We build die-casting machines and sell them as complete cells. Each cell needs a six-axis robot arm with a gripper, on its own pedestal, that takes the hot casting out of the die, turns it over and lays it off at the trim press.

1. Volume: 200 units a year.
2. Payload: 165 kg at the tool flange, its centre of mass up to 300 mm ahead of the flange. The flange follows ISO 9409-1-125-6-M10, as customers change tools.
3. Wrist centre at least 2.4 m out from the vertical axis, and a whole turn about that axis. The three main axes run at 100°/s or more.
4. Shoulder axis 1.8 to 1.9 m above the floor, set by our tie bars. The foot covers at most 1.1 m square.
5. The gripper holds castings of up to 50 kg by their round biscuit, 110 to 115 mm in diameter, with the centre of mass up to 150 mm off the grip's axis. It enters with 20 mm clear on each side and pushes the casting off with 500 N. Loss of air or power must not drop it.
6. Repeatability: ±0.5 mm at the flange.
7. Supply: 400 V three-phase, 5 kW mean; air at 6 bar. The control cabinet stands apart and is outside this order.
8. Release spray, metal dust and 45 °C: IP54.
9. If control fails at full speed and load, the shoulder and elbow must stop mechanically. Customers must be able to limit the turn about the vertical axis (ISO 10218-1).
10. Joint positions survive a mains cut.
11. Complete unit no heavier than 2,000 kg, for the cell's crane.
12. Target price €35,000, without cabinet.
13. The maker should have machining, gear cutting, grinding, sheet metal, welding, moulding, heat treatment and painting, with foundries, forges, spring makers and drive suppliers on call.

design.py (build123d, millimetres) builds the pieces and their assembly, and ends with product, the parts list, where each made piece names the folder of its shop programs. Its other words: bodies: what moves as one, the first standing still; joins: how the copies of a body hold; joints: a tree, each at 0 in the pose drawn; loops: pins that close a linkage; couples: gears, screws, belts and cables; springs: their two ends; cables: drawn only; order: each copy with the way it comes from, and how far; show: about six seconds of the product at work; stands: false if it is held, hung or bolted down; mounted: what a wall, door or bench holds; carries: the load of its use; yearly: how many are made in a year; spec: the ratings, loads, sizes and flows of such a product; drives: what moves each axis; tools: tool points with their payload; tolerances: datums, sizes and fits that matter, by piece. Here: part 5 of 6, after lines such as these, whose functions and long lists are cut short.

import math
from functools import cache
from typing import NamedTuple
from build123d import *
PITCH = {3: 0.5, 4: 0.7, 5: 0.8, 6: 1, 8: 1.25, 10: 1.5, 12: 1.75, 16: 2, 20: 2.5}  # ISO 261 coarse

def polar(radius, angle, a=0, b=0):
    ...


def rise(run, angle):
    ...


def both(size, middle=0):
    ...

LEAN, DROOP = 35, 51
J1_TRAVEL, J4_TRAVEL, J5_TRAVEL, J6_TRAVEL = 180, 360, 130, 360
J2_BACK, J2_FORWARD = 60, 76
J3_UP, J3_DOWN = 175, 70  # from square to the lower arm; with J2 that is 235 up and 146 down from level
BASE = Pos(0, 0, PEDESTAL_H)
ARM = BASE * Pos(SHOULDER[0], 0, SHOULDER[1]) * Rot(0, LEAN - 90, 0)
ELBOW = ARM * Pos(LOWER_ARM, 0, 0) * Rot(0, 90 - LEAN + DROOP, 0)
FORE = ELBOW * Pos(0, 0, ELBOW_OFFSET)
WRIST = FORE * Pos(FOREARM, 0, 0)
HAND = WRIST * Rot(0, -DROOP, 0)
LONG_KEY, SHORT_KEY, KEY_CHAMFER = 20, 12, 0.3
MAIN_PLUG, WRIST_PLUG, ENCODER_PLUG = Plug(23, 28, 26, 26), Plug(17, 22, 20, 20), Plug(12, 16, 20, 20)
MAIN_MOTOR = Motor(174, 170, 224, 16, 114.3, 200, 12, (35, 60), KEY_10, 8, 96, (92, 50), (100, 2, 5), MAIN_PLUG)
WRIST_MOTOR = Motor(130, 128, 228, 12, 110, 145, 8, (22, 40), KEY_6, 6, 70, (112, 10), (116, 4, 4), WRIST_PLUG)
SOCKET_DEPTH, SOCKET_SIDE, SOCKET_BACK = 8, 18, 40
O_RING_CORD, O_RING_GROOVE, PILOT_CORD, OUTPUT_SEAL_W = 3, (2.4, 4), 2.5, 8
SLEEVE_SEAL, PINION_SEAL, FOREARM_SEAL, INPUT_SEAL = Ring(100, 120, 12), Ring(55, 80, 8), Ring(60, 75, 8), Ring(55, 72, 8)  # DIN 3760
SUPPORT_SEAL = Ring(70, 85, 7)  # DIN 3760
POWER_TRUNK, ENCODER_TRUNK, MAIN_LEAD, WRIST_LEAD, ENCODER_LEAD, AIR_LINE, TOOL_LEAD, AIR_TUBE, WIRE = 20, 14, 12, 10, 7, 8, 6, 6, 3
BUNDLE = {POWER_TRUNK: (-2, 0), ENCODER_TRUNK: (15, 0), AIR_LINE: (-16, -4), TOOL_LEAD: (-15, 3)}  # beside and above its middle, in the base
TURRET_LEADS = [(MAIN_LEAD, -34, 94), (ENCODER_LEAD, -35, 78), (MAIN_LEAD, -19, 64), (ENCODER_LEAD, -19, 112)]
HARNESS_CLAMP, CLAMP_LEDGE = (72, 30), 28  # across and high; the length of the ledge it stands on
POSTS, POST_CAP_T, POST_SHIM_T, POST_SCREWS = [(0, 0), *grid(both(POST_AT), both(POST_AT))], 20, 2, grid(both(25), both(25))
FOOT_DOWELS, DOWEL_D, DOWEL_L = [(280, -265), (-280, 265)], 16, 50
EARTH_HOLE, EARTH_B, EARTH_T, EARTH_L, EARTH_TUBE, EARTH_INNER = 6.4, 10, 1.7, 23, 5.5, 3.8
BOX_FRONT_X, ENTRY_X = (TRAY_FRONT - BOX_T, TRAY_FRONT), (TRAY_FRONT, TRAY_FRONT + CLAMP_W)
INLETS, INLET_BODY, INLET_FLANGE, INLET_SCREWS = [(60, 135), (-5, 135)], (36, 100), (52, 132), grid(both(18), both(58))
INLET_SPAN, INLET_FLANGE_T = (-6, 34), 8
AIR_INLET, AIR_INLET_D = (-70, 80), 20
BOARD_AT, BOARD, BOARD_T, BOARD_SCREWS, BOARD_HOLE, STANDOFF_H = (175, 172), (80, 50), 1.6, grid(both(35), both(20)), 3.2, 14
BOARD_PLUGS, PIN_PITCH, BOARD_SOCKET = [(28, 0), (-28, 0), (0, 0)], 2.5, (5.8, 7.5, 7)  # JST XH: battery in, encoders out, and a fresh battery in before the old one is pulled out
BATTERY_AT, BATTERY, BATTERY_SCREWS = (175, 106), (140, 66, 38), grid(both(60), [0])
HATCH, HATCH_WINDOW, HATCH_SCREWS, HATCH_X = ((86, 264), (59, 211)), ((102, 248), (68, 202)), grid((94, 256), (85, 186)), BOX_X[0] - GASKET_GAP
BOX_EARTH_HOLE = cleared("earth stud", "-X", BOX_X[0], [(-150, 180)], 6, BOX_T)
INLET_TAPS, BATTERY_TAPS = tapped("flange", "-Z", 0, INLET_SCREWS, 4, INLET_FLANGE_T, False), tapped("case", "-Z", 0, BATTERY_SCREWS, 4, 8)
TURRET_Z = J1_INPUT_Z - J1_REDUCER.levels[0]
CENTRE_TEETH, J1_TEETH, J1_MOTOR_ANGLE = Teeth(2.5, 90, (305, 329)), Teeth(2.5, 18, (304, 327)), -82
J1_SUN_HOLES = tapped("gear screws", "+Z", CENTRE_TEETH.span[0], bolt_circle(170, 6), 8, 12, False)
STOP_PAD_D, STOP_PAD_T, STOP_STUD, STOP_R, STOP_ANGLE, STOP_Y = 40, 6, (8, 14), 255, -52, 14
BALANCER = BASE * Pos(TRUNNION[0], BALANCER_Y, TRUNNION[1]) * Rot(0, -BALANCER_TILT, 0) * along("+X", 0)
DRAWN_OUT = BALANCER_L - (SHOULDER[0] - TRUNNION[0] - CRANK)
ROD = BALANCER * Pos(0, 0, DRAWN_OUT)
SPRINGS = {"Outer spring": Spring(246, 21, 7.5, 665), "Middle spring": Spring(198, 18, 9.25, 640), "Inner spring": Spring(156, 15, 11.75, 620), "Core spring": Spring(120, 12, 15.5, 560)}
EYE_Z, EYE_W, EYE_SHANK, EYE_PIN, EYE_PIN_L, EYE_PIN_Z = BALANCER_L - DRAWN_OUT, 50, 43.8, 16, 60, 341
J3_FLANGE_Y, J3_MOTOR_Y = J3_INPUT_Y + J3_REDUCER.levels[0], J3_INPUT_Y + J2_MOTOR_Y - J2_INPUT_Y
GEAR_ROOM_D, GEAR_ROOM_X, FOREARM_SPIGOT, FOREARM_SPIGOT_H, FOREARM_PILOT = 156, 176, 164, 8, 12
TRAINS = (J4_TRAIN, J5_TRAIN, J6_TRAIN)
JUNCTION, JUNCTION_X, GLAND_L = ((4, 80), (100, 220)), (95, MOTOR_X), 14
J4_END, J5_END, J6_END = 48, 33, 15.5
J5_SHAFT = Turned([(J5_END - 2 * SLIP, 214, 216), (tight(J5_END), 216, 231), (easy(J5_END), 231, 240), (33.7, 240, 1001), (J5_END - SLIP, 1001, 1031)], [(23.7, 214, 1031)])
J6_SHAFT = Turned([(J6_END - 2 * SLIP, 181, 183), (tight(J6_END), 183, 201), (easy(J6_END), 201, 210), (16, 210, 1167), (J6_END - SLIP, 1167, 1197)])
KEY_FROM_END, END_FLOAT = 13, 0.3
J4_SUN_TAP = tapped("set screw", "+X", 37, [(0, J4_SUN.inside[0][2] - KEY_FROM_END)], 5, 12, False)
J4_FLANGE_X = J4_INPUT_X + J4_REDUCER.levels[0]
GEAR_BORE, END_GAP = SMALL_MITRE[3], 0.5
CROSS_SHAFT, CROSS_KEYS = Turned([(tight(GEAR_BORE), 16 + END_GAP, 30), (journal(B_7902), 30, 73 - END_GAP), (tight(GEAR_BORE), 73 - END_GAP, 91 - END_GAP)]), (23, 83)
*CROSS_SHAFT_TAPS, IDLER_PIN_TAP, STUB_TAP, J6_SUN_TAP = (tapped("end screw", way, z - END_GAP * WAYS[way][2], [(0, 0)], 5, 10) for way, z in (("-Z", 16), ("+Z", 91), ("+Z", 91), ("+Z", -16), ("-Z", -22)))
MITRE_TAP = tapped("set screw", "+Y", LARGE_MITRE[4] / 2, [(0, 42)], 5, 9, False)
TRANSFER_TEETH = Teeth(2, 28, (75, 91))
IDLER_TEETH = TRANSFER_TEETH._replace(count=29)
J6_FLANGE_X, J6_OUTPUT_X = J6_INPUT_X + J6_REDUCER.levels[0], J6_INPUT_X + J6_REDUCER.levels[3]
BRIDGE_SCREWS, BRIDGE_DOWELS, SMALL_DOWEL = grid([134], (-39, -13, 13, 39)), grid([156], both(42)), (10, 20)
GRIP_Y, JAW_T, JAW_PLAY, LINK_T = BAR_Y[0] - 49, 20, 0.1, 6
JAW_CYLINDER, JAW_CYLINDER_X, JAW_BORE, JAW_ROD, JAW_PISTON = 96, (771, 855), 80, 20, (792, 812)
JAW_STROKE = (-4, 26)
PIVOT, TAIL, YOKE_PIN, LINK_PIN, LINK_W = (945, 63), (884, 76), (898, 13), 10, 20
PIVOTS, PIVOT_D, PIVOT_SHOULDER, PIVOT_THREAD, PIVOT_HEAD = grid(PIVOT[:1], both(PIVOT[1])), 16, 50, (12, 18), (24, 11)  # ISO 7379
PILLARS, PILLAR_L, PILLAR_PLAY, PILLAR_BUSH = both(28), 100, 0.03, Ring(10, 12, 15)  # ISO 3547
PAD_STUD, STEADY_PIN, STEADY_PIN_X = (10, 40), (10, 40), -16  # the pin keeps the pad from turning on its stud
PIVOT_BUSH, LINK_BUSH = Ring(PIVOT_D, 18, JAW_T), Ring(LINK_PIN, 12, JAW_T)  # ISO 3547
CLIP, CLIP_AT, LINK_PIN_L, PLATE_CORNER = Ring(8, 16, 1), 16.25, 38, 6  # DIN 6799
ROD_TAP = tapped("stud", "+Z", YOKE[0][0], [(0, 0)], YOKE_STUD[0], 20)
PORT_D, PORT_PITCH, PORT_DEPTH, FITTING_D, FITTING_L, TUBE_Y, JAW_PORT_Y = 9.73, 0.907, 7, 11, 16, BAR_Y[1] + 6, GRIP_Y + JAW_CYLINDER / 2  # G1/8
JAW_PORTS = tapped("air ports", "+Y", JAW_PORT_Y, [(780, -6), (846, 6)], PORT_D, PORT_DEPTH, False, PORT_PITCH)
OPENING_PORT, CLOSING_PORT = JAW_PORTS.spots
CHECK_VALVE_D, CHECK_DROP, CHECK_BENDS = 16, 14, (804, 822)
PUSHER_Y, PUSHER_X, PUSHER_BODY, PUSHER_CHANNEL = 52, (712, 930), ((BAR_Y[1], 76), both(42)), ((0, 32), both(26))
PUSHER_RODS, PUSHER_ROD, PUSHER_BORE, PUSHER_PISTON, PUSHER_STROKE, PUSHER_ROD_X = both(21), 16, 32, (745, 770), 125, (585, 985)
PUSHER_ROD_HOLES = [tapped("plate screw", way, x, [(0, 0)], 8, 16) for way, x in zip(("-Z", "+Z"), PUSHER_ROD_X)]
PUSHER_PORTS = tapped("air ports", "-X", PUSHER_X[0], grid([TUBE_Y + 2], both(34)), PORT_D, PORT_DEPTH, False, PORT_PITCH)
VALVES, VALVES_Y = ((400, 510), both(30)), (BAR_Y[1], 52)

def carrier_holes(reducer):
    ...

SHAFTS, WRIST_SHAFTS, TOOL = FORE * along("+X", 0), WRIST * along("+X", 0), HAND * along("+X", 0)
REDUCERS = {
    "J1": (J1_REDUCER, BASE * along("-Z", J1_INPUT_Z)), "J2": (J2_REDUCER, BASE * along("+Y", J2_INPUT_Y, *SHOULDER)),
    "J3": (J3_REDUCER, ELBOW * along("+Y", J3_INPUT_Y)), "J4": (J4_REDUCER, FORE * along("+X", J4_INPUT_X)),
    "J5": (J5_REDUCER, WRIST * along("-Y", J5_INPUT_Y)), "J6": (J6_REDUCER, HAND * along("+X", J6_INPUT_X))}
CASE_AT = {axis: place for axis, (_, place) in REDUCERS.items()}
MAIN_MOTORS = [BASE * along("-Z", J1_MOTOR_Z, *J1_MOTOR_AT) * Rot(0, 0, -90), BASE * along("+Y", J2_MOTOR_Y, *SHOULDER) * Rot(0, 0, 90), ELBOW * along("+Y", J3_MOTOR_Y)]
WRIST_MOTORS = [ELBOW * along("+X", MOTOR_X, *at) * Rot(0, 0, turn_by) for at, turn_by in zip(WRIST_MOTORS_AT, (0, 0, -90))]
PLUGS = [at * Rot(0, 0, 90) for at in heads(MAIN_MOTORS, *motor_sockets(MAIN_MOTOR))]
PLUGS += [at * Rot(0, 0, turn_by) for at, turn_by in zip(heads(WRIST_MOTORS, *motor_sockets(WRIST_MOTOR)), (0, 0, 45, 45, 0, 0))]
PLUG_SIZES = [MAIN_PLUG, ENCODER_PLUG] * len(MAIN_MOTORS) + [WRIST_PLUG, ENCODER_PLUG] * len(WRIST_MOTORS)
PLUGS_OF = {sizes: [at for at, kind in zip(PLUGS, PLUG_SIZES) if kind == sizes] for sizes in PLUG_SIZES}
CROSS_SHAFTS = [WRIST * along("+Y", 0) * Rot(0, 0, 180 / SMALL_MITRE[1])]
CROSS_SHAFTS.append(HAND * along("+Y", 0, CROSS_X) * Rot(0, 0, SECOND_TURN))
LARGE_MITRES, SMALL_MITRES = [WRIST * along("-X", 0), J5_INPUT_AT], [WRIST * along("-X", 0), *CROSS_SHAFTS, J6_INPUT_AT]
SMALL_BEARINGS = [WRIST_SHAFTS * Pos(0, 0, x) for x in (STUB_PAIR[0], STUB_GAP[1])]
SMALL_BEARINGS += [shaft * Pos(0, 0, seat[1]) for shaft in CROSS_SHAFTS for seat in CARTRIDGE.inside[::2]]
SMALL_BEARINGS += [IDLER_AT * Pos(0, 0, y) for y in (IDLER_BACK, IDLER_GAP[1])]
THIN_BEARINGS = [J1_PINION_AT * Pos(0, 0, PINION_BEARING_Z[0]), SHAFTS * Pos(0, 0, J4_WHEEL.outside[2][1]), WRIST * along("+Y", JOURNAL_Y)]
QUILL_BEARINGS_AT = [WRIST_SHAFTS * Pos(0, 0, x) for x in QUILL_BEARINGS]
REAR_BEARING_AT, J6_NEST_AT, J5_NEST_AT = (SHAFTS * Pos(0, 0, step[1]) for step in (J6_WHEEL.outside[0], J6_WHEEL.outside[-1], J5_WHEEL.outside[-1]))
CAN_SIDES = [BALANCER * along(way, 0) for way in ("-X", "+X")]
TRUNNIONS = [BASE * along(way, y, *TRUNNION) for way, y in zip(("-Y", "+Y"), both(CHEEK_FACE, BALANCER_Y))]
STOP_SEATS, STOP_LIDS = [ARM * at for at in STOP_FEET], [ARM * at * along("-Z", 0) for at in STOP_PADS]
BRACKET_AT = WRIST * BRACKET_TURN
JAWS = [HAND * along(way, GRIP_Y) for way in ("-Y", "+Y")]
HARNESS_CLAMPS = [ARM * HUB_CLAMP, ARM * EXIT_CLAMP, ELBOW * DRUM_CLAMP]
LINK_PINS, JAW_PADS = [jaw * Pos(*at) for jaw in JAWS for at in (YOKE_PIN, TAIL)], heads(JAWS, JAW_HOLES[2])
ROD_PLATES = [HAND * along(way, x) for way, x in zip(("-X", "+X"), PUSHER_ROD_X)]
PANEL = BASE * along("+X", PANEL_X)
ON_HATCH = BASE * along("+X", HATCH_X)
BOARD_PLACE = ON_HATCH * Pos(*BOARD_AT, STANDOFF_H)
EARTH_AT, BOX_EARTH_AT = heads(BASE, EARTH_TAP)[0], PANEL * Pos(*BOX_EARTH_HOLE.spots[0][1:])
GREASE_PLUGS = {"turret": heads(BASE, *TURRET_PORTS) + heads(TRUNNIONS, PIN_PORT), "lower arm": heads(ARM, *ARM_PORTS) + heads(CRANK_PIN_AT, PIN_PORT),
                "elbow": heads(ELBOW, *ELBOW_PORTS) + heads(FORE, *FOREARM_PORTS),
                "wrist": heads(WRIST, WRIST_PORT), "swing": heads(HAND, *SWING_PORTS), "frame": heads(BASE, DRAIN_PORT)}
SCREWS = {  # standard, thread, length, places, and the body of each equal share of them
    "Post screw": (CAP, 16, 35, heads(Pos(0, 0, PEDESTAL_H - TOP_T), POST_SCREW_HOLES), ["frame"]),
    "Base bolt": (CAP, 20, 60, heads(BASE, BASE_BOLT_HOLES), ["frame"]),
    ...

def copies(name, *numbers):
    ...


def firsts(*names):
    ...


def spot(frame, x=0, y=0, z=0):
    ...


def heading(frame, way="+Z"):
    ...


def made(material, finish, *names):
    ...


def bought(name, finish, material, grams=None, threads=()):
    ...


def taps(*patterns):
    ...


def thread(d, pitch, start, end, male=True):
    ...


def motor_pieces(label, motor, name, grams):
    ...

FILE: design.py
def reducer_pieces(axis, name, kg):
    reducer, grams = REDUCERS[axis][0], 1000 * kg
    return {f"{axis} reducer case": bought(name, WHITE, "steel", 0.36 * grams), f"{axis} reducer carrier": bought(name, STEEL, "steel", 0.53 * grams, taps(carrier_holes(reducer))),
            f"{axis} main bearing": bought(name, STEEL, "bearing steel 100Cr6"), f"{axis} input gear": bought(name, BLACKENED, "steel", None, taps(*{"J1": [J1_SUN_HOLES], "J4": [J4_SUN_TAP], "J6": [J6_SUN_TAP]}.get(axis, []))),
            **{f"{axis} {seal}": bought(name, RUBBER, "rubber NBR") for seal in ("output seal", "O-ring", "face O-ring")}}


def bearing_pieces(label, name):
    return {f"{label} {ring}": bought(name, STEEL, "bearing steel 100Cr6") for ring in ("inner", "outer")}


WHITE, DARK, STEEL, BLACKENED, RUBBER = "#f0f0f2 paint", "#3c3c3e paint", "bright steel", "blackened steel", "black rubber"
AXES = ("J1", "J2", "J3", "J4", "J5", "J6", "grip", "push")
RATIOS = {"J1": 35.61, "J2": 192.4, "J3": 192.75, "J4": 36.75, "J5": 81, "J6": 57}
PAINTED_OVER = {"Post screw": DARK, **{f"{name} screw": WHITE for name in ("Keeper", "Hub cover", "Round cover", "Oval cover", "Main motor", "J3 motor", "Wrist motor", "Forearm", "J3 case", "J4 case", "J6 case")}}
JAW_AIR = "compact air cylinder ISO 21287 80 x 30, double acting, extended rod with inside thread M12, magnetic piston, with two reed switches 24 V"
PUSHER_AIR = "twin-rod air cylinder 32 x 125 with through rods, double acting"
AIR_UNION = "push-in bulkhead union M20 x 1, 8 mm tube, 10 bar"
PLUG_KINDS = [("Main motor plug", MAIN_PLUG, "630 V 30 A", 110), ("Motor plug", WRIST_PLUG, "630 V 20 A", 60), ("Encoder plug", ENCODER_PLUG, "30 V 2 A", 30)]
PIECES = {
    **made("mild steel S235", DARK, "Floor plate", "Top plate", "Post", "Post cap", "Rail", "Cross member", "Can ring", "Front cap", "Clamp ring"),
    **made("ductile iron", WHITE, "Base", "Turret", "Lower arm", "Swing arm"),
    **made("aluminium A356", WHITE, "Elbow housing", "Forearm", "Wrist housing", "Swing body"),  # solution treated and aged to T6 by the foundry
    **made("mild steel S235", WHITE, "Box hood", "Box tray", "Box front", "Hatch", "Hub cover", "Round cover", "Oval cover"),
    **made("mild steel S235", "#14307c paint", "Balancer can", "Rear cap", "Can boss"),
    **made("mild steel S235", BLACKENED, "Cable sleeve", "Guide tube"),
    **made("structural steel S355", "chrome", "Balancer rod", "Spring plate"),
    **made("phosphor bronze", "bronze", "Guide ring", "Tip bush", "Spring plate bush", "Steady bush"),
    **made("rubber NBR", RUBBER, "Hatch gasket", "Oval gasket"),
    **made("spring steel", BLACKENED, *SPRINGS),
    **made("bearing steel 100Cr6", WHITE, "Trunnion", "Crank pin"),
    **made("case-hardening steel 16MnCr5", STEEL, "Centre gear", "J1 pinion", "J4 pinion", "J5 pinion", "J6 pinion", "J4 wheel", "J5 wheel", "J6 wheel", "Transfer gear", "Idler"),
    **made("alloy steel 42CrMo4", STEEL, "J4 shaft", "J5 shaft", "J6 shaft", "Quill", "Stub shaft", "Cross shaft", "Idler pin"),
    **made("steel C45", STEEL, "Cartridge", "Bearing spacer"),
    **made("steel C45", WHITE, "Rod eye", "Tool flange"),
    **made("structural steel S355", "zinc steel", "Adapter", "Bar"),
    **made("mild steel S235", "zinc steel", "Rod plate", "Push plate", "Post shim"),
    **made("steel C45", "zinc steel", "Link", "Yoke", "Tie plate"),
    **made("aluminium 7075-T6", "aluminium", "Gripper body"),
    **made("alloy steel 42CrMo4", "nickel", "Jaw"),
    **made("stainless steel 420", "stainless steel", "Jaw pad", "Seal race"),
    **made("FR4", "green plastic", "Backup board"),
    **made("bearing steel 100Cr6", STEEL, "Base diamond pin", "Small diamond pin"),
    **made("steel C45", STEEL, "Idler spacer"),
    **made("mild steel S235", WHITE, "Back stop sleeve", "Forward stop sleeve", "Elbow stop sleeve"),  # of normalised bar, which folds without cracking
    **made("mild steel S235", BLACKENED, "Stop seat"),
    **made("mild steel S235", WHITE, "Line bracket"),
    **made("steel C45", STEEL, "Quill spacer"),
    **motor_pieces("Main motor", MAIN_MOTOR, "AC servo motor 4.5 kW 400 V, 28 N m rated, 71 peak, 3600 rpm at most, flange 174, with 24 V brake and absolute encoder", (17000, 6500, 2200, 300)),
    **motor_pieces("Wrist motor", WRIST_MOTOR, "AC servo motor 1.8 kW 400 V, 11.5 N m rated, 28.7 peak, 4000 rpm at most, flange 130, with shaft seal, 24 V brake and absolute encoder", (6600, 2300, 900, 200)),
    **reducer_pieces("J1", "hollow cycloidal reducer, input gear on its own bearing, flange 420, 3136 N m, 35.61:1", 66),
    **reducer_pieces("J2", "cycloidal reducer, flange 370, 4410 N m, 192.4:1", 66),
    **reducer_pieces("J3", "cycloidal reducer, flange 325, 4900 N m, 192.75:1", 55),
    **reducer_pieces("J4", "hollow cycloidal reducer, flange 240, 980 N m, 36.75:1", 19),
    **reducer_pieces("J5", "cycloidal reducer, input shaft on its own bearings, flange 189, 1000 N m, 81:1", 13),
    **reducer_pieces("J6", "cycloidal reducer, input shaft on its own bearings, flange 186, 600 N m, 57:1", 9),
    **bearing_pieces("Centre bearing", "ball bearing 6826, 130 x 165 x 18"),
    **bearing_pieces("Rear bearing", "ball bearing 6002, 15 x 32 x 9"),
    **bearing_pieces("J6 wheel bearing", "sealed ball bearing 6806-2RS C3, 30 x 42 x 7"),
    **bearing_pieces("J5 wheel bearing", "sealed ball bearing 6809-2RS C3, 45 x 58 x 7"),
    **bearing_pieces("Thin bearing", "sealed ball bearing 6812-2RS C3, 60 x 78 x 10"),
    **bearing_pieces("Quill bearing", "sealed ball bearing 6010-2RS, 50 x 80 x 16"),
    **bearing_pieces("Pinion bearing", "ball bearing 6907, 35 x 55 x 10"),
    **bearing_pieces("Small bearing", "sealed angular-contact ball bearing 7902, 15 x 28 x 7, of a matched pair with light preload"),
    "Needle bearing": bought("drawn cup needle bearing HK4518-RS with lip seal, 45 x 52 x 18", STEEL, "bearing steel 100Cr6", 50),
    "Thrust washer": bought("thrust washer ISO6525 28 x 48 x 1.5, PTFE lined", "bronze", "phosphor bronze"),
    "Rod wiper": bought("rod wiper seal 60 x 68 x 4, nbr", RUBBER, "rubber NBR"),
    "Large mitre gear": bought("hardened and ground mitre gear, module 2.5, 28 teeth, bored to 40 with keyway 5 wide and tapped hub", BLACKENED, "case-hardening steel 16MnCr5", None, taps(MITRE_TAP)),
    "Small mitre gear": bought("hardened and ground mitre gear, module 2, 20 teeth, bore 14 with keyway", BLACKENED, "case-hardening steel 16MnCr5"),
    "Long key": bought(f"parallel key DIN6885 A 5 x 5 x {LONG_KEY}, steel C45", STEEL, "steel C45"),
    "Short key": bought(f"parallel key DIN6885 B 5 x 5 x {SHORT_KEY}, steel C45", STEEL, "steel C45"),
    **{name: bought("rotary shaft seal {} x {} x {}, type A, nbr".format(*ring), RUBBER, "rubber NBR") for name, ring in (("Sleeve seal", SLEEVE_SEAL), ("Forearm seal", FOREARM_SEAL))},
    **{name: bought("rotary shaft seal {} x {} x {}, type A, fkm".format(*ring), RUBBER, "rubber FKM") for name, ring in (("Pinion seal", PINION_SEAL), ("Input seal", INPUT_SEAL))},  # they run at the motors' speed
    **{name: bought(f"O-ring {bore} x {O_RING_CORD}, nbr 70", RUBBER, "rubber NBR") for name, bore in (("Sleeve O-ring", SLEEVE_SEAL.bore), ("Forearm O-ring", FOREARM_SPIGOT))},
    "Support seal": bought("rotary shaft seal {} x {} x {}, type AS with dust lip, fkm".format(*SUPPORT_SEAL), RUBBER, "rubber FKM"),
    "Motor O-ring": bought(f"O-ring {WRIST_MOTOR.pilot - 2 * PILOT_CORD - 1:g} x {PILOT_CORD}, nbr 70", RUBBER, "rubber NBR"),
    "Grease plug": bought("screw plug DIN906 M10x1 taper, steel, hexagon socket 5", "zinc steel", "mild steel S235", 4, thread(10, 1, 1, -7)),
    "Stop pad": bought("rubber stop buffer 40 x 6 on a steel plate, stud M8", RUBBER, "steel", 25, thread(8, PITCH[8], 0, -STOP_STUD[1])),  # only its plate and stud are steel
    **{name: bought(f"angled servo plug M{sizes.thread}, keyed, {rating}, IP67", "light grey paint", "zinc", grams, thread(sizes.thread, 1, 0, 1 - SOCKET_DEPTH)) for name, sizes, rating, grams in PLUG_KINDS},
    "Power connector": bought("heavy-duty panel connector, modular, 690 V, 18 poles of 40 A, 12 of 10 A and earth, keyed, sealed back, IP65", "grey paint", "aluminium", 300, taps(INLET_TAPS)),
    "Signal connector": bought("heavy-duty panel connector, 42 poles and screen, 50 V 5 A, keyed, sealed back, IP65", "grey paint", "aluminium", 280, taps(INLET_TAPS)),
    "Junction block": bought("terminal box IP67 with ten cable glands, terminals 690 V 41 A", "light grey paint", "aluminium", 800),
    "Battery pack": bought("encoder backup battery pack 6 V, 4 alkaline D cells in a case with lead and plug", "black plastic", "ABS", 620, taps(BATTERY_TAPS)),
    "Earth lug": bought("crimp cable lug 6 mm2 for M6", "tin", "copper"),
    "Board socket": bought("board socket JST XH, 2 poles, pitch 2.5, keyed", "white plastic", "PA6"),
    "Cable entry": bought("split cable entry frame with face gasket and nine strain relief grommets, IP54", "black plastic", "PA6", 250),  # halves and inserts drawn as one
    "Deck clamp": bought("two-part cable clamp for a bundle of 45 x 21, rubber lined", "white plastic", "PA6"),  # halves drawn as one
    "Harness clamp": bought("low two-part cable clamp for a bundle of 45 x 21, rubber lined", "white plastic", "PA6"),  # halves drawn as one
    "Line guide": bought("light two-part cable clamp 15, rubber lined", "white plastic", "PA6"),  # halves drawn as one
    "Line clamp": bought("two-part cable clamp 15, rubber lined", "black plastic", "PA6"),  # halves drawn as one
    "Grommet": bought("strain relief grommet for two leads, for a 22 mm hole", "light grey rubber", "rubber NBR"),
    "Earth nut": {"bought": "ISO4032 M6"}, "Clinch nut": {"bought": "CLINCH M4"},
    "Standoff": bought("hexagon standoff M3 x 14, tapped through", "brass", "brass C360", None, thread(3, PITCH[3], 0, STANDOFF_H, False)),
    "Air inlet": bought(AIR_UNION, "nickel", "brass C360", None, thread(AIR_INLET_D, 1, 0, 24)),
    "Air inlet nut": bought("lock nut M20 x 1", "nickel", "brass C360", None, thread(AIR_INLET_D, 1, 0, 5, False)),
    "Valve block": bought("manifold with two bistable pneumatic solenoid valves 5/2, four coils 24 V DC 3 W, inlet check valve, push-in ports, silencers and two sensor inputs", "aluminium", "aluminium", 520),
    **{f"Air {kind}": bought(f"push-in pneumatic {kind} G1/8, 6 mm tube, 10 bar", "nickel", "brass C360", None, thread(PORT_D, PORT_PITCH, 0, 1 - PORT_DEPTH)) for kind in ("tee", "fitting")},
    "Check valve": bought(f"pilot-operated check valve G1/8, body {CHECK_VALVE_D} across, push-in ports for 6 mm tube, 10 bar", "nickel", "brass C360", None, thread(PORT_D, PORT_PITCH, 0, 1 - PORT_DEPTH)),
    "Jaw cylinder": bought(JAW_AIR, "aluminium", "aluminium", 1150, taps(JAW_PORTS)),
    "Jaw piston": bought(JAW_AIR, "stainless steel", "stainless steel", 400, taps(ROD_TAP)),
    "Reed switch": bought(JAW_AIR, "black plastic", "PA6", 5),
    "Pusher cylinder": bought(PUSHER_AIR, "aluminium", "aluminium", 1600, taps(PUSHER_PORTS)),
    "Pusher rod": bought(PUSHER_AIR, "chrome", "stainless steel", 650, taps(*PUSHER_ROD_HOLES)),
    "Gear washer": bought("shaft end washer 5.3 x 19 x 2, steel", STEEL, "steel C45"),
    "Spacer": bought("spacer sleeve 8.4 x 14 x 30, steel", "zinc steel", "mild steel S235"),
    "Pivot screw": bought(f"shoulder screw ISO7379 {PIVOT_D} x {PIVOT_SHOULDER}, M{PIVOT_THREAD[0]}", BLACKENED, "alloy steel 42CrMo4", None, thread(PIVOT_THREAD[0], PITCH[12], -PIVOT_SHOULDER, -PIVOT_SHOULDER - PIVOT_THREAD[1])),
    "Base dowel": {"bought": f"ISO2338 {DOWEL_D}x{DOWEL_L}"}, "Eye pin": {"bought": f"ISO2338 {EYE_PIN}x{EYE_PIN_L}"},
    "Bridge dowel": {"bought": "ISO2338 {}x{}".format(*SMALL_DOWEL)},
    "Link pin": bought(f"hardened hinge pin {LINK_PIN} x {LINK_PIN_L} with two grooves", STEEL, "bearing steel 100Cr6"), "Pin clip": {"bought": f"DIN6799 {CLIP.bore}"},
    **{name: bought("wrapped plain bush ISO3547 {} x {} x {}, PTFE lined".format(*ring), "bronze", "phosphor bronze") for name, ring in (("Link bush", LINK_BUSH), ("Pivot bush", PIVOT_BUSH), ("Pillar bush", PILLAR_BUSH))},
    "Guide pillar": bought(f"hardened and ground shaft {PILLAR_BUSH.bore} f7 x {PILLAR_L}, stainless", "stainless steel", "stainless steel 420"),
    "Steady pin": bought("hardened and ground pin {} f7 x {}, stainless".format(*STEADY_PIN), "stainless steel", "stainless steel 420"),

    **{name: {"bought": f"{standard} M{m}x{length}", "finish": PAINTED_OVER.get(name, "zinc steel")} for name, (standard, m, length, _, _) in SCREWS.items()}}


# ================================================================ the product: bodies and joints


def case_of(axis):
    return firsts(f"{axis} reducer case", f"{axis} output seal", f"{axis} O-ring") + copies(f"{axis} main bearing", 1, 2)


def carrier_of(*axes):
    return [f"{axis} {part}-1" for axis in axes for part in ("reducer carrier", "face O-ring")]


def stator_of(label, n):
    return [f"{label} motor {part}-{n}" for part in ("stator", "brake", "encoder")]


def plugs_on(body):
    owners = [name for name, places in GREASE_PLUGS.items() for _ in places]
    return [f"Grease plug-{k + 1}" for k, name in enumerate(owners) if name == body]


def screws_on(body):
    return [f"{name}-{k + 1}" for name, (*_, places, owners) in SCREWS.items() for k in range(len(places)) if owners[k * len(owners) // len(places)] == body]


SLEEVE_COPIES = firsts("Back stop sleeve", "Forward stop sleeve") + copies("Elbow stop sleeve", 1, 2)
BODIES = {name: members + screws_on(name) + plugs_on(name) for name, members in {
    "frame": firsts("Floor plate", "Base") + carrier_of("J1"),
    "turret": firsts("Turret", "Sleeve seal", "Pinion seal", "Input seal", "Thin bearing outer", "Centre bearing outer") + case_of("J1") + case_of("J2") + stator_of("Main", 1) + stator_of("Main", 2) + copies("Trunnion", 1, 2)
    + copies("Deck clamp", 1, 2) + copies("Main motor plug", 1, 2) + copies("Encoder plug", 1, 2),
    "J1 centre gear": firsts("Centre gear", "J1 input gear", "Centre bearing inner"),
    "J1 rotor": firsts("Main motor rotor", "J1 pinion", "Thin bearing inner"),
    "J2 rotor": ["Main motor rotor-2", "J2 input gear-1"],
    "lower arm": firsts("Lower arm", "Crank pin") + carrier_of("J2", "J3") + copies("Hub cover", 1, 2) + copies("Stop seat", 1, 2, 3, 4) + SLEEVE_COPIES + copies("Stop pad", 1, 2, 3, 4) + copies("Harness clamp", 1, 2),
    "balancer": firsts("Balancer can", "Rear cap", "Can ring", "Front cap", "Guide ring", "Rod wiper", "Clamp ring", "Guide tube", "Tip bush", *SPRINGS) + copies("Can boss", 1, 2) + copies("Thrust washer", 1, 2) + copies("Needle bearing", 1, 2),
    "balancer rod": firsts("Balancer rod", "Spring plate", "Spring plate bush", "Rod eye", "Eye pin") + copies("Needle bearing", 3, 4),
    "elbow": firsts("Elbow housing", "Forearm", "Forearm seal", "Forearm O-ring", "Junction block", "Rear bearing outer", "Pinion bearing outer") + ["Input seal-2", "Thin bearing outer-2", "Harness clamp-3", "Main motor plug-3"] + copies("Grommet", 1, 2) + copies("Motor O-ring", 1, 2, 3)
    + case_of("J3") + case_of("J4") + stator_of("Main", 3) + [c for n in (1, 2, 3) for c in stator_of("Wrist", n)] + copies("Motor plug", 1, 2, 3) + copies("Encoder plug", 3, 4, 5, 6),
    "J3 rotor": ["Main motor rotor-3", "J3 input gear-1"],
    "J4 rotor": ["Wrist motor rotor-1", "J4 pinion-1", "Pinion bearing inner-1"],
    "J5 rotor": ["Wrist motor rotor-2", "J5 pinion-1"],
    "J6 rotor": ["Wrist motor rotor-3", "J6 pinion-1"],
    "J4 shaft": firsts("J4 shaft", "J4 wheel", "J4 input gear", "J5 wheel bearing outer") + ["Thin bearing inner-2"] + copies("Long key", 1, 2),
    "J5 shaft": firsts("J5 shaft", "J5 wheel", "J5 wheel bearing inner", "J6 wheel bearing outer") + copies("Long key", 3, 4),
    "J6 shaft": firsts("J6 shaft", "Steady bush", "J6 wheel", "J6 wheel bearing inner", "Rear bearing inner") + copies("Long key", 5, 6),
    "wrist": firsts("Wrist housing", "Cartridge", "Seal race", "Line bracket") + copies("Line guide", 2, 3) + carrier_of("J4") + case_of("J5") + ["Thin bearing inner-3"] + copies("Quill bearing outer", 1, 2) + copies("Small bearing outer", 3, 4),
    "quill": firsts("Quill", "Quill spacer", "Large mitre gear", "Short key") + copies("Quill bearing inner", 1, 2) + copies("Small bearing outer", 1, 2),
    "J5 input": ["J5 input gear-1", "Large mitre gear-2"],
    "stub": firsts("Stub shaft", "Small mitre gear") + ["Bearing spacer-3", "Short key-2", "Gear washer-4"] + copies("Small bearing inner", 1, 2),
    "first cross shaft": ["Cross shaft-1", "Bearing spacer-1", "Small mitre gear-2", "Gear washer-1", "Gear washer-5"] + copies("Short key", 3, 4) + copies("Small bearing inner", 3, 4),
    "swing": firsts("Swing body", "Support seal", "Swing arm", "Round cover", "Oval cover", "Oval gasket", "Line guide", "Idler pin", "Idler spacer", "Bridge dowel", "Small diamond pin") + carrier_of("J5") + case_of("J6")
    + ["Cartridge-2", "Thin bearing outer-3", "Gear washer-3"] + copies("Small bearing outer", 5, 6) + copies("Small bearing inner", 7, 8),
    "transfer gear": ["Transfer gear-1"],
    "idler": ["Idler-1"] + copies("Small bearing outer", 7, 8),
    "second cross shaft": ["Cross shaft-2", "Bearing spacer-2", "Transfer gear-2", "Small mitre gear-3", "Gear washer-2", "Gear washer-6"] + copies("Short key", 5, 6) + copies("Small bearing inner", 5, 6),
    "J6 input": ["J6 input gear-1", "Small mitre gear-4", "Gear washer-7"],
    "tool": firsts("Tool flange", "Adapter", "Bar", "Gripper body", "Tie plate", "Jaw cylinder", "Pusher cylinder", "Valve block", "Line clamp", "Air tee", "Check valve") + copies("Small diamond pin", 2) + carrier_of("J6")
    + [copy for name in ("Reed switch", "Pivot screw", "Guide pillar", "Air fitting") for copy in copies(name, 1, 2)],
    "yoke": firsts("Yoke", "Jaw piston") + copies("Link bush", 1, 3) + copies("Pillar bush", 1, 2, 3, 4),
    "upper links": copies("Link", 1, 2) + copies("Link pin", 1, 2) + copies("Pin clip", 1, 2, 3, 4),
    "lower links": copies("Link", 3, 4) + copies("Link pin", 3, 4) + copies("Pin clip", 5, 6, 7, 8),
    "upper jaw": ["Jaw-1", "Jaw pad-1", "Steady pin-1", "Pivot bush-1", "Link bush-2"],
    "lower jaw": ["Jaw-2", "Jaw pad-2", "Steady pin-2", "Pivot bush-2", "Link bush-4"],
    "pusher": ["Push plate-1"] + copies("Pusher rod", 1, 2) + copies("Rod plate", 1, 2) + copies("Spacer", 1, 2, 3, 4)}.items()}


def joint(moves, on, frame, way, travel=None, name=None, kind="hinge"):
    braked = {"after": {axis: 0 for axis in AXES if axis != name}} if name in AXES else {}
    return {"name": name or moves, "type": kind, "on": on, "moves": moves, "at": spot(frame), "axis": heading(frame, way), **({"range": list(travel)} if travel else {}), **braked}


def pin(one, other, frame, way="+Z"):
    return {"between": [one, other], "at": spot(frame), "axis": heading(frame, way)}


def geared(follows, drive, ratio, *between):
    return {"follows": follows, "drive": drive, "ratio": ratio, "between": list(between)}


def reduced(follows, axis, sign=1):
    return {**geared(follows, axis, sign * RATIOS[axis], f"{axis} input gear-1", f"{axis} reducer carrier-1"), "unit": True}


JOINTS = [
    joint("turret", "frame", BASE * Pos(0, 0, TURRET_Z), "+Z", both(J1_TRAVEL), "J1"),
    joint("lower arm", "turret", ARM, "+Y", (-J2_BACK - LEAN, J2_FORWARD - LEAN), "J2"),
    joint("elbow", "lower arm", ELBOW * Pos(0, J3_FLANGE_Y, 0), "+Y", (LEAN - DROOP - J3_UP, LEAN - DROOP + J3_DOWN), "J3"),
    joint("wrist", "elbow", FORE * Pos(J4_FLANGE_X, 0, 0), "+X", both(J4_TRAVEL), "J4"),
    joint("swing", "wrist", WRIST, "+Y", both(J5_TRAVEL, DROOP), "J5"),
    joint("tool", "swing", HAND * Pos(J6_FLANGE_X, 0, 0), "+X", both(J6_TRAVEL), "J6"),
    joint("balancer", "turret", BALANCER, "+X"),
    joint("balancer rod", "balancer", ROD, "+Z", (-DRAWN_OUT - 1, 215 - DRAWN_OUT), kind="slide"),
    joint("J1 centre gear", "turret", BASE * Pos(0, 0, TURRET_Z), "+Z"),
    joint("J1 rotor", "turret", MAIN_MOTORS[0], "-Z"),
    joint("J2 rotor", "turret", MAIN_MOTORS[1], "+Z"),
    joint("J3 rotor", "elbow", MAIN_MOTORS[2], "+Z"),
    *[joint(f"J{n} rotor", "elbow", at, "+Z") for n, at in zip((4, 5, 6), WRIST_MOTORS)],
    *[joint(f"J{n} shaft", "elbow", at, "+Z") for n, at in zip((4, 5, 6), (THIN_BEARINGS[1], J5_NEST_AT, REAR_BEARING_AT))],
    joint("quill", "wrist", QUILL_BEARINGS_AT[1], "+Z"),
    joint("stub", "wrist", SMALL_BEARINGS[1], "+Z"),
    joint("J5 input", "wrist", CASE_AT["J5"], "-Z"),
    joint("first cross shaft", "wrist", SMALL_BEARINGS[3], "+Z"),
    joint("transfer gear", "swing", CROSS_SHAFTS[0] * Pos(0, 0, CROSS_KEYS[1]), "+Z"),
    joint("idler", "swing", SMALL_BEARINGS[7], "+Z"),
    joint("second cross shaft", "swing", SMALL_BEARINGS[5], "+Z"),
    joint("J6 input", "swing", CASE_AT["J6"], "+Z"),
    joint("yoke", "tool", HAND * Pos(JAW_PISTON[1], GRIP_Y, 0), "+X", JAW_STROKE, "grip", "slide"),
    *[joint(f"{side} jaw", "tool", at * Pos(*PIVOT), "+Z") for side, at in zip(("upper", "lower"), JAWS)],
    *[joint(f"{side} links", "yoke", at * Pos(*YOKE_PIN), "+Z") for side, at in zip(("upper", "lower"), JAWS)],
    joint("pusher", "tool", HAND * Pos(PUSHER_PISTON[1], PUSHER_Y, 0), "+X", (0, PUSHER_STROKE), "push", "slide")]

LOOPS = [
    pin("balancer rod", "lower arm", ROD * Pos(0, 0, EYE_Z), "+X"),
    *[pin(f"{side} links", f"{side} jaw", at * Pos(*TAIL)) for side, at in zip(("upper", "lower"), JAWS)],
    pin("J5 shaft", "quill", SHAFTS * Pos(J5_END / 2, 0, J5_SHAFT.outside[-1][2] - KEY_FROM_END)),
    pin("J6 shaft", "stub", SHAFTS * Pos(J6_END / 2, 0, J6_SHAFT.outside[-1][2] - KEY_FROM_END)),
    pin("first cross shaft", "transfer gear", CROSS_SHAFTS[0] * Pos(GEAR_BORE / 2, 0, CROSS_KEYS[1]))]

COUPLES = [
    reduced("J1 centre gear", "J1", -1), geared("J1 rotor", "J1 centre gear", -CENTRE_TEETH.count / J1_TEETH.count, "J1 pinion-1", "Centre gear-1"),
    reduced("J2 rotor", "J2"), reduced("J3 rotor", "J3", -1), reduced("J4 shaft", "J4"), reduced("J5 input", "J5"), reduced("J6 input", "J6"),
    geared("quill", "J5 input", -1, "Large mitre gear-1", "Large mitre gear-2"),
    geared("second cross shaft", "J6 input", -1, "Small mitre gear-3", "Small mitre gear-4"),
    geared("idler", "second cross shaft", -TRANSFER_TEETH.count / IDLER_TEETH.count, "Idler-1", "Transfer gear-2"),
    geared("transfer gear", "idler", -IDLER_TEETH.count / TRANSFER_TEETH.count, "Transfer gear-1", "Idler-1"),
    geared("stub", "first cross shaft", 1, "Small mitre gear-1", "Small mitre gear-2"),
    *[geared(f"J{n} rotor", f"J{n} shaft", -wheel.count / pinion.count, f"J{n} pinion-1", f"J{n} wheel-1") for n, (_, pinion, wheel) in zip((4, 5, 6), TRAINS)]]


def joined(how, one, *others):
    return [[one, other, how] for other in others]


JOINS = [
    # MIG fillet welds
    *joined("weld", "Floor plate-1", *copies("Post", 1, 2, 3, 4, 5)),
    *[j for n in range(1, len(POSTS) + 1) for j in joined("weld", f"Post-{n}", f"Post cap-{n}")],  # butt welded through the wall, and dressed flush
    *[j for k, posts in enumerate(((3, 5), (2, 3), (2, 4), (4, 5)), 1) for j in joined("weld", f"Rail-{k}", f"Cross member-{k}", *copies("Post", *posts))],
    *joined("weld", "Post-1", *copies("Cross member", 1, 2, 3, 4)),
    *joined("weld", "Box hood-1", "Box tray-1"), *joined("weld", "Box front-1", "Box hood-1", "Box tray-1"), *joined("weld", "Balancer rod-1", "Spring plate-1"),
    *joined("weld", "Adapter-1", "Bar-1"),  # all round, throat 8, its toes dressed
    *joined("weld", "Balancer can-1", "Rear cap-1", "Can ring-1", "Can boss-1", "Can boss-2"),
    # A diamond pin is pressed in with its lands across the line to the round pin or spigot
    *joined("press", "Top plate-1", "Base dowel-1", "Base diamond pin-1"), *joined("press", "Tool flange-1", "Small diamond pin-2"),
    *joined("press", "Turret-1", "Sleeve seal-1", "Pinion seal-1", "Input seal-1", "Centre bearing outer-1"),
    *joined("press", "J1 pinion-1", "Thin bearing inner-1"), *joined("press", "Centre gear-1", "Centre bearing inner-1"),
    *[[f"Stop seat-{n}", sleeve, "press"] for n, sleeve in enumerate(SLEEVE_COPIES, 1)],
    *joined("press", "Guide tube-1", "Rear cap-1", "Tip bush-1"), *joined("press", "Spring plate-1", "Spring plate bush-1"), *joined("press", "Guide ring-1", "Rod wiper-1"),
    *joined("press", "Can boss-1", "Needle bearing-1"), *joined("press", "Can boss-2", "Needle bearing-2"), *joined("press", "Rod eye-1", "Needle bearing-3", "Needle bearing-4", "Eye pin-1"),
    *joined("press", "Elbow housing-1", "Input seal-2", "Rear bearing outer-1"), *joined("press", "Forearm-1", "Forearm seal-1", *copies("Grommet", 1, 2)),
    *joined("press", "J6 wheel-1", "J6 shaft-1", "J6 wheel bearing inner-1", "Rear bearing inner-1"), *joined("press", "J4 pinion-1", "Pinion bearing inner-1"),
    *joined("press", "J5 wheel-1", "J5 shaft-1", "J5 wheel bearing inner-1"), *joined("press", "J4 wheel-1", "J4 shaft-1", "Thin bearing inner-2"),
    *joined("glue", "J5 wheel-1", "J6 wheel bearing outer-1"), *joined("glue", "J4 wheel-1", "J5 wheel bearing outer-1"),  # anaerobic retaining compound of medium strength keeps the rings from creeping
    *[j for k, n in enumerate((4, 5, 6)) for j in joined("press", f"J{n} shaft-1", *copies("Long key", 2 * k + 1, 2 * k + 2))],
    *joined("press", "Wrist housing-1", "Cartridge-1", "Seal race-1", "Thin bearing inner-3", *copies("Quill bearing outer", 1, 2)),
    *joined("press", "Quill-1", "Large mitre gear-1", "Short key-1", *copies("Quill bearing inner", 1, 2), *copies("Small bearing outer", 1, 2)),
    *joined("press", "Stub shaft-1", "Small mitre gear-1", *copies("Small bearing inner", 1, 2)),
    *joined("press", "Cross shaft-1", "Small mitre gear-2", *copies("Small bearing inner", 3, 4)),
    *joined("press", "Cross shaft-2", "Small mitre gear-3", "Transfer gear-2", *copies("Small bearing inner", 5, 6)),
    *joined("press", "Idler pin-1", *copies("Small bearing inner", 7, 8)), *joined("press", "Idler-1", *copies("Small bearing outer", 7, 8)),
    *joined("press", "Swing body-1", "Cartridge-2", "Idler pin-1", "Support seal-1", "Thin bearing outer-3", "Bridge dowel-1", "Small diamond pin-1"),
    *joined("press", "J5 input gear-1", "Large mitre gear-2"), *joined("press", "J6 input gear-1", "Small mitre gear-4"),
    *joined("glue", "J6 shaft-1", "Steady bush-1"), *joined("glue", "Gripper body-1", *copies("Guide pillar", 1, 2)),  # retaining compound
    *joined("glue", "Backup board-1", *copies("Board socket", 1, 2, 3)),  # soldered
    *joined("press", "Box tray-1", *copies("Clinch nut", 1, 2, 3, 4)), *joined("press", "Yoke-1", *copies("Link bush", 1, 3), *copies("Pillar bush", 1, 2, 3, 4)),
    *[j for n in (1, 2) for j in joined("press", f"Jaw-{n}", f"Pivot bush-{n}", f"Link bush-{2 * n}")],
    *joined("glue", "Yoke stud-1", "Jaw piston-1", "Yoke-1"), *[j for n in (1, 2) for j in joined("glue", f"Pad stud-{n}", f"Jaw pad-{n}")]]  # thread locker


# ================================================================ the product: order of assembly


def put(names, frame=None, way="+Z", travel=60):
    names = [names] if isinstance(names, str) else names
    return {"put": names, **({"from": heading(frame, way), "travel": travel} if frame else {})}


def one_way_each(names, places, travel):
    steps = {}
    for name, place in zip(names, places):
        steps.setdefault(tuple(round(c, 3) + 0 for c in heading(place)), put([], place, "+Z", travel))["put"].append(name)
    return list(steps.values())


def from_the_side(name, place, travel, middle):
    way, out = Vector(heading(place)), place.position - middle.position
    aside = Vector(0, out.Y, 0) if middle is BASE else out - way * out.dot(way)
    return {"put": [name], "path": [list(way * travel), list(aside.normalized() * 300)]}


def drive_in(name, share=1, of=1, beside=None):
    """The screws of that name, or one equal share of them; beside: what they lie round, if they come in from the side."""
    _, _, length, places, _ = SCREWS[name]
    picked = range((share - 1) * len(places) // of, share * len(places) // of)
    if beside:
        return [from_the_side(f"{name}-{k + 1}", places[k], length + 14, beside) for k in picked]
    return one_way_each([f"{name}-{k + 1}" for k in picked], [places[k] for k in picked], length + 2)


def greased(body):
    return one_way_each(plugs_on(body), GREASE_PLUGS[body], 12)


def bearing(label, n=1):
    return [f"{label} inner-{n}", f"{label} outer-{n}"]


def unit(axis, with_input=True):
    return case_of(axis) + carrier_of(axis) + [f"{axis} input gear-1"] * with_input


def group(name, *steps):
    return {"group": name, "steps": list(steps)}


def motor_on(axis, label, n, place, gear_copy, end_screw, travel, flange_screws):
    """The gear is keyed and screwed onto the motor, and the motor goes on with it."""
    return [group(f"{axis} motor", put(stator_of(label, n) + [f"{label} motor rotor-{n}"]), put(gear_copy, place, "+Z", 70), *end_screw),
            put(f"@{axis} motor", place, "-Z", travel), *flange_screws]


def drive_shaft(n, *riders, first=()):
    return group(f"J{n} shaft", put(f"J{n} shaft-1"), *first, put(copies("Long key", 2 * n - 7, 2 * n - 6), SHAFTS, "+X", 10), put(f"J{n} wheel-1", SHAFTS, "-Z"), *[put(b, SHAFTS, way, travel) for b, way, travel in riders])


def small_mitre(n):
    at = SMALL_MITRES[n - 1]
    return [put(f"Small mitre gear-{n}", at, "-Z", 30), put(f"Gear washer-{n + 3}", at, "-Z", 10), *drive_in("Mitre screw", n, 4)]


def cartridge(n):
    at = CROSS_SHAFTS[n - 1]
    return group(f"cartridge {n}", put(f"Cartridge-{n}"), put(bearing("Small bearing", 2 * n + 1), at, "-Z", 20), put(f"Bearing spacer-{n}", at, "+Z", 50), put(bearing("Small bearing", 2 * n + 2), at, "+Z", 20),
                 put(f"Cross shaft-{n}", at, "+Z", 80), put(copies("Short key", 2 * n + 1, 2 * n + 2), at, "+X", 30), *small_mitre(n + 1),
                 put(f"Transfer gear-{n}", at, "+Z", 30), put(f"Gear washer-{n}", at, "+Z", 10), *drive_in("Gear screw", n, 2))


def through_the_hatch(name, at):
    return {"put": [name], "path": [[60, 0, 0], [0, *[sum(span) / 2 - c for span, c in zip(HATCH_WINDOW, at)]], [-140, 0, 0]]}


ORDER = [
    put("Floor plate-1"), put(copies("Post", 1, 2, 3, 4, 5), BASE), *[put(copies(name, *pair), BASE, "+Z", 700) for name in ("Cross member", "Rail") for pair in ((1, 3), (2, 4))],
    *[put(copies(name, 1, 2, 3, 4, 5), BASE) for name in ("Post cap", "Post shim")], put("Top plate-1", BASE), *drive_in("Post screw"), put(firsts("Base dowel", "Base diamond pin"), BASE),
    group("J1 reducer", put(unit("J1")), put("Centre gear-1", BASE), *drive_in("Centre gear screw"), put(bearing("Centre bearing"), BASE)),
    group("base and turret", put("Turret-1"), put(["Sleeve seal-1", "Pinion seal-1"], BASE, "-Z", 120), put("Input seal-1", BASE, "-Y", 120),
          put("@J1 reducer", BASE, "-Z", 100), *drive_in("J1 case screw"), put("Base-1", BASE, "-Z", 100), *drive_in("J1 carrier screw"),
          put("Sleeve O-ring-1", BASE, "-Z", 200), put("Cable sleeve-1", BASE, "-Z", 400), *drive_in("Sleeve screw"), put("Earth lug-1", EARTH_AT), *drive_in("Earth screw"),
          put(copies("Deck clamp", 1, 2), BASE, "+Z", 500), *drive_in("Deck clamp screw")),
    put("@base and turret", BASE), *drive_in("Base bolt", beside=BASE), *greased("frame"),
    # A pinion brings its bearing with it, whose outer ring slides into its seat
    group("J1 pinion", put("J1 pinion-1"), put(bearing("Thin bearing"), BASE, "-Z", 80)),
    *motor_on("J1", "Main", 1, MAIN_MOTORS[0], "@J1 pinion", drive_in("J1 pinion screw"), 200, drive_in("Main motor screw", 1, 2)),
    put(unit("J2", False), BASE, "+Y", 150), *drive_in("J2 case screw"),
    group("lower arm", put("Lower arm-1"), *one_way_each(copies("Stop seat", 1, 2, 3, 4), STOP_SEATS, 90), *drive_in("Stop seat screw, thread lock"),
          *one_way_each(SLEEVE_COPIES, STOP_SEATS, 90), *one_way_each(copies("Stop pad", 1, 2, 3, 4), STOP_SEATS, 20)),
    put("@lower arm", BASE, "+Y", 200), *drive_in("Arm screw", 1, 2),
    *motor_on("J2", "Main", 2, MAIN_MOTORS[1], "J2 input gear-1", drive_in("Input gear screw", 1, 2), 240, drive_in("Main motor screw", 2, 2)),
    group("balancer rod", put("Balancer rod-1"), put("Spring plate-1", ROD, "-Z"), put("Spring plate bush-1", ROD, "-Z")),
    group("guide tube", put("Guide tube-1"), put("Tip bush-1", ROD)),
    group("rod eye", put("Rod eye-1"), put("Needle bearing-3", ROD, "-X"), put("Needle bearing-4", ROD, "+X")),
    group("balancer", put("Balancer can-1"), put("Rear cap-1", ROD, "-Z"), put("Can ring-1", ROD), *one_way_each(copies("Can boss", 1, 2), CAN_SIDES, 40),
          *one_way_each(copies("Thrust washer", 1, 2), CAN_SIDES, 40), *one_way_each(copies("Needle bearing", 1, 2), CAN_SIDES, 40), *drive_in("Jack screw"), put("@balancer rod", ROD, "+Z", 500), put("@guide tube", ROD, "+Z", 700),
          put(firsts(*SPRINGS), ROD, "+Z", 600), put("Front cap-1", ROD, "+Z", 160), *drive_in("Front cap screw"),
          put("Guide ring-1", ROD, "+Z", 160), put("Rod wiper-1", ROD, "+Z", 120), put("Clamp ring-1", ROD, "+Z", 120), *drive_in("Clamp ring screw"), put("@rod eye", ROD), put("Eye pin-1", ROD, "+X", 70)),
    # The balancer is closed in a press. To pin it on or take it off, the lower arm stands upright and the jack screws lift its rod the 4 mm that unload the pins; then they are backed out flush
    put("@balancer", BASE, (-1, 0, 1), 600), *one_way_each(copies("Trunnion", 1, 2), TRUNNIONS, 60), put("Crank pin-1", BASE, "+Y", 110), *drive_in("Keeper screw"), *greased("turret"),
    drive_shaft(6, (bearing("Rear bearing"), "-Z", 30), (bearing("J6 wheel bearing"), "+Z", 1100), first=[put("Steady bush-1", SHAFTS, "+Z", 600)]),
    drive_shaft(5, (bearing("J5 wheel bearing"), "+Z", 900)), drive_shaft(4, (bearing("Thin bearing", 2), "+Z", 700)),
    group("forearm", put("Forearm-1"), put("Forearm seal-1", SHAFTS), put(copies("Grommet", 1, 2), FORE, "+Y")),
    group("elbow", put("Elbow housing-1"), put("Input seal-2", ELBOW, "-Y", 250), put(unit("J3", False), ELBOW, "+Y", 100), *drive_in("J3 case screw"),
          put("@J6 shaft", SHAFTS, "+Z", 120), put("@J5 shaft", SHAFTS, "+Z", 1100), put("@J4 shaft", SHAFTS, "+Z", 1100),
          put("Forearm O-ring-1", SHAFTS, "+Z", 1100), put("@forearm", SHAFTS, "+Z", 1100), *drive_in("Forearm screw", beside=FORE), put("J4 input gear-1", SHAFTS, "+Z", 350), *drive_in("Input set screw"),
          *greased("elbow"), put("Junction block-1", ELBOW, "-X", 300), *drive_in("Junction screw")),
    put("@elbow", ELBOW, "-Y", 100), *drive_in("Arm screw", 2, 2), put(copies("Hub cover", 1, 2), ARM, "+Y", 240), *drive_in("Hub cover screw"), *greased("lower arm"),
    *motor_on("J3", "Main", 3, MAIN_MOTORS[2], "J3 input gear-1", drive_in("Input gear screw", 2, 2), 360, drive_in("J3 motor screw")),
    put(copies("Motor O-ring", 1, 2, 3), ELBOW, "-X", 30),
    group("J4 pinion", put("J4 pinion-1"), put(bearing("Pinion bearing"), ELBOW, "-X", 80)),
    *[step for n, pinion in enumerate(("@J4 pinion", "J5 pinion-1", "J6 pinion-1"), 1) for step in motor_on(f"J{n + 3}", "Wrist", n, WRIST_MOTORS[n - 1], pinion, drive_in("Pinion screw", n, 3), 120, drive_in("Wrist motor screw", n, 3))],
    group("stub", put("Stub shaft-1"), put(bearing("Small bearing", 1), WRIST, "+X", 70), put("Bearing spacer-3", WRIST, "+X"), put("Quill spacer-1", WRIST, "+X"),
          put(bearing("Small bearing", 2), WRIST, "+X", 40), put("Short key-2", WRIST, "+Y", 20), *small_mitre(1)),
    # The quill is warmed to 80 C to take the stub
    group("quill", put("Quill-1"), put(bearing("Quill bearing", 1), WRIST, "-X", 30), put(bearing("Quill bearing", 2), WRIST, "+X", 110), put("Short key-1", WRIST, "+Y", 20),
          put("Large mitre gear-1", WRIST, "+X", 30), *drive_in("Mitre set screw", 1, 2), put("@stub", WRIST, "+X", 100)),
    cartridge(1), cartridge(2),
    group("J5 reducer", put(unit("J5")), put("Large mitre gear-2", WRIST, "+Y", 30), *drive_in("Mitre set screw", 2, 2)),
    group("J6 reducer", put(unit("J6")), *small_mitre(4)),
    # Each cartridge is pressed into its casting, which is warmed to 80 C, by ram pins through its gear. The swing body goes on with bearing and seal, by a sleeve on the bearing's inner ring.
    group("swing body", put("Swing body-1"), put(bearing("Thin bearing", 3), HAND, "-Y", 30), put("Support seal-1", HAND, "-Y", 30), put("@cartridge 2", HAND, "+Y", 100), put("Idler pin-1", HAND, "+Y"), *drive_in("Idler pin screw, thread lock")),
    group("wrist", put("Wrist housing-1"), *greased("wrist"), put("@quill", WRIST, "-X", 300), put(unit("J4", False), WRIST, "-X"), *drive_in("J4 carrier screw"),
          put("Seal race-1", WRIST, "+Y", 30), put("@swing body", HAND, "+Y", 220), put("@cartridge 1", WRIST, "+Y", 100), put("@J5 reducer", WRIST, "-Y", 110), *drive_in("J5 case screw")),
    put("@wrist", WRIST, "+X", 350), *drive_in("J4 case screw", beside=FORE),
    group("idler", put("Idler-1"), put(bearing("Small bearing", 7), HAND, "-Y", 20), put("Idler spacer-1", HAND, "+Y", 20), put(bearing("Small bearing", 8), HAND, "+Y", 20)),
    put("@idler", HAND, "+Y"), put("Gear washer-3", HAND, "+Y"), *drive_in("Idler screw"), put("Oval gasket-1", HAND, "+Y"), put("Oval cover-1", HAND, "+Y"), *drive_in("Oval cover screw"),
    *greased("swing"), put(firsts("Bridge dowel", "Small diamond pin"), HAND, "-Y"), put("Swing arm-1", HAND, "-Y"), *drive_in("J5 carrier screw"), *drive_in("Bridge screw"), put("Round cover-1", HAND, "-Y"), *drive_in("Round cover screw"),
    put("@J6 reducer", HAND, "+X"), *drive_in("J6 case screw"), put("Tool flange-1", HAND, "+X"), *drive_in("Flange screw"), put("Small diamond pin-2", HAND, "+X"),
    group("bar", put("Adapter-1"), put("Bar-1", HAND, "+X")), put("@bar", HAND, "+X"), *drive_in("Adapter screw"),
    put("Gripper body-1", HAND, "-Y"), *drive_in("Gripper screw"),
    *[group(f"pad {n}", put(f"Jaw pad-{n}"), *drive_in("Pad stud", n, 2)) for n in (1, 2)],
    *[group(f"jaw {n}", put(f"Jaw-{n}"), put([f"Pivot bush-{n}", f"Link bush-{2 * n}"], HAND, "-Y"), put(f"@pad {n}", JAW_PADS[n - 1], "+Z", 40),
            put(f"Steady pin-{n}", JAW_PADS[n - 1], "-Z", 50), *drive_in("Pad set screw", n, 2)) for n in (1, 2)],
    group("linkage", put("Yoke-1"), put(copies("Pillar bush", 1, 2), HAND, "-X"), put(copies("Pillar bush", 3, 4), HAND, "+X"),
          put(copies("Link bush", 1, 3), HAND, "-Y"), put(copies("Link pin", 1, 3), HAND, "-Y"), put(copies("Link", 2, 3), HAND, "+Y"), put(copies("Link pin", 2, 4), HAND, "-Y"),
          put("@jaw 1", HAND, "-Y"), put("@jaw 2", HAND, "-Y"), put(copies("Link", 1, 4), HAND, "-Y"), put(copies("Pin clip", *range(1, 9)), HAND, "-X", 20)),
    put("@linkage", HAND, "-Y", 100), put(copies("Guide pillar", 1, 2), HAND, "-X", 110), put("Tie plate-1", HAND, "-Y"), put(copies("Pivot screw", 1, 2), HAND, "-Y"),
    group("jaw cylinder", put(firsts("Jaw cylinder", "Jaw piston")), *drive_in("Yoke stud")),
    {"put": ["@jaw cylinder"], "path": [[-60, 0, 0], [0, -60, 0]]}, put(copies("Jaw cylinder screw", 1, 2, 3, 4), HAND, "-X", 110), put(copies("Reed switch", 1, 2), HAND, "+Y"), put(firsts("Air tee", "Check valve"), HAND, "+Y"),
    put(["Pusher cylinder-1", *copies("Pusher rod", 1, 2)], HAND, "+Y"), *drive_in("Pusher screw"), put(copies("Air fitting", 1, 2), HAND, "-X", 20),
    *one_way_each(copies("Rod plate", 1, 2), ROD_PLATES, 30), *drive_in("Rod screw"),
    put(copies("Spacer", 1, 2, 3, 4), HAND, "+X"), put("Push plate-1", HAND, "+X"), *drive_in("Push plate screw"), put("Valve block-1", HAND, "+Y"), *drive_in("Valve screw"),
    put("Line bracket-1", BRACKET_AT, "+Y"), *drive_in("Line bracket screw, thread lock"), put(copies("Line guide", 2, 3), BRACKET_AT, "+Y"),
    put(firsts("Line clamp", "Line guide"), HAND, "+Y"), *drive_in("Line guide screw"), *one_way_each(copies("Harness clamp", 1, 2, 3), HARNESS_CLAMPS, 30), *drive_in("Cable clamp screw"),
    *[step for name, sizes, *_ in PLUG_KINDS for step in one_way_each(copies(name, *range(1, len(PLUGS_OF[sizes]) + 1)), PLUGS_OF[sizes], 12)],
    group("box front", put("Box front-1"), put(copies("Clinch nut", 5, 6, 7, 8), BASE, "-X")),
    group("connector box", put("Box tray-1"), put(copies("Clinch nut", 1, 2, 3, 4), PANEL), put("@box front", BASE), put("Box hood-1", BASE, "+Z", 220),
          through_the_hatch("Power connector-1", INLETS[1]), through_the_hatch("Signal connector-1", INLETS[0]), *drive_in("Connector screw"),
          put("Air inlet-1", PANEL, "-Z"), through_the_hatch("Air inlet nut-1", AIR_INLET), *drive_in("Earth stud"),
          *[through_the_hatch(name, BOX_EARTH_HOLE.spots[0][1:]) for name in ("Earth lug-2", "Earth nut-1")], put("Cable entry-1", PANEL), *drive_in("Entry frame screw")),
    put("@connector box", BASE, "-X", 200), *drive_in("Box screw"), *drive_in("Corner screw"),
    group("backup board", put("Backup board-1"), put(copies("Board socket", 1, 2, 3), PANEL)),
    group("hatch", put("Hatch-1"), put("Hatch gasket-1", PANEL), put("Battery pack-1", PANEL), *drive_in("Battery screw"),
          put(copies("Standoff", 1, 2, 3, 4), PANEL), *drive_in("Standoff screw"), put("@backup board", PANEL), *drive_in("Board screw")),
    put("@hatch", BASE, "-X"), *drive_in("Hatch screw")]


# ================================================================ the product: harness


class Corner(NamedTuple):
    body: str
    at: Vector
    bend: float = 0
    twist: float = 0


def on(body, frame, *spots, twist=0, bend=0):
    """twist: the degrees by which a bundle rolls on its way to each of these corners."""
    return [Corner(body, (frame * Pos(s)).position, bend, twist) for s in spots]


def through_clamp(body, n, before, after, twist=0):
    frame, height = HARNESS_CLAMPS[n - 1], HARNESS_CLAMP[1] / 2
    return on(body, frame, (-before, 0, height), twist=twist) + on(body, frame, (after, 0, height))


def turns(corners):
    """Each corner with the headings before and after it."""
    legs = [(b.at - a.at).normalized() for a, b in zip(corners, corners[1:])]
    return zip(corners, legs[:1] + legs, legs + legs[-1:])


def beside(way, side, thickest):
    """A lead that lies to one side of a bundle's way, and bends round the same centres as the bundle's thickest; side is given at the start."""
    side, corners = Vector(side), []
    for corner, before, after in turns(way):
        side = side.rotate(Axis((0, 0, 0), before), corner.twist)
        inward = after - before * after.dot(before)
        bend = max(corner.bend, LEAST_BEND * thickest) - (side.dot(inward.normalized()) if inward.length > 0.01 else 0)
        side -= before * (side.dot(before + after) / before.dot(before + after))
        corners.append(Corner(corner.body, corner.at + side, bend))
        side -= after * side.dot(after)
    return corners


def in_harness(d):
    return beside(HARNESS, (0, *BUNDLE[d]), POWER_TRUNK)

def coiled(body, frame, d, start, end):
    """The corners of a left-handed spiral round the frame's x, whose tangents run to start and end."""
    first, last = (math.degrees(math.atan2(z, y) + side * math.acos(d / 2 / math.hypot(y, z))) for (_, y, z), side in ((start, -1), (end, 1)))
    count = COIL_CORNERS * COIL_TURNS
    step, lead = (first - last + 360 * COIL_TURNS) / count, (end[0] - start[0]) / count
    side = 2 * rise(d / 2, step / 2)
    spots = [(start[0] + lead * (k + 0.5), *polar(math.hypot(d, side) / 2, first - step * (k + 0.5))) for k in range(count)]
    return on(body, frame, *spots, twist=-step * lead / side, bend=d / 2 - 2)


def to_tool(z):
    return beside(TOOL_WAY, Vector(heading(FORE)) * z, AIR_LINE)


def cable(d, *stretches, finish="#e4e4e6 plastic"):
    """A lead through the corners, each rounded to its least bend."""
    through = []
    for (body, at, bend, _), before, after in turns([corner for stretch in stretches for corner in stretch]):
        run = max(LEAST_BEND * d, bend) * math.tan(math.radians(before.get_angle(after)) / 2)
        through += [(body, at - before * run, before), (body, at + after * run, after)] if run > 1 else [(body, at, after)]
    return {"d": d, "finish": finish, "through": [[body, list(at), list(way)] for body, at, way in through]}


def into_plug(n, straight):
    *_, height, reach = PLUG_SIZES[n - 1]
    return on("turret" if n <= 4 else "elbow", PLUGS[n - 1], (reach + straight, 0, height / 2), (reach, 0, height / 2))


def from_inlet(inlet, z, straight=45):
    return on("frame", PANEL, (inlet[0], z, INLET_SPAN[1]), (inlet[0], z, INLET_SPAN[1] + straight))


def up_the_sleeve(n, x, high, *further):
    _, y, low = TURRET_LEADS[n - 1]
    return on("frame", BASE, (BEFORE_ENTRY, y, low), (x, y, low)) + on("turret", BASE, (x, y, high), *further)


def to_junction(entry, *before):
    _, y, z = entry
    return on("elbow", ELBOW, *before, (25, y, z), (JUNCTION_X[0] - GLAND_L, y, z))


def under_junction(entry, z):
    _, x, y = entry
    return on("elbow", ELBOW, (x, y, JUNCTION[1][0] - GLAND_L), (x, y, z))


def from_valves(z, *further):
    return on("tool", HAND, (VALVES[0][1], TUBE_Y, z), *further)


def to_check_valve(z, drop=0):
    x, _, port = CLOSING_PORT
    return on("tool", HAND, (CHECK_BENDS[0], TUBE_Y, z), (CHECK_BENDS[1], TUBE_Y - drop, port), (x - FITTING_L / 2, TUBE_Y - drop, port))


def to_lug(lug):
    return on("frame", lug, (70, 0, 60), (60, 0, EARTH_TUBE / 2), (EARTH_L - EARTH_B, 0, EARTH_TUBE / 2))


def from_battery(side):
    return on("frame", ON_HATCH, *[(BATTERY_AT[0] - 8 * side, BATTERY_AT[1], z) for z in (BATTERY[2], 60 + 2 * side)])


def onto_board(plug, side, height=46):
    return on("frame", BOARD_PLACE, *[(plug[0], plug[1] + side * PIN_PITCH / 2, z) for z in (height + 2 * side, BOARD_T + BOARD_SOCKET[2])])


LEAST_BEND, BEFORE_ENTRY = 3.3, ENTRY_X[0] - 40
CORE, POLES, EARTH = 1.6, ((1, "red plastic"), (-1, "black plastic")), "green yellow plastic"
SIGNAL, POWER = INLETS
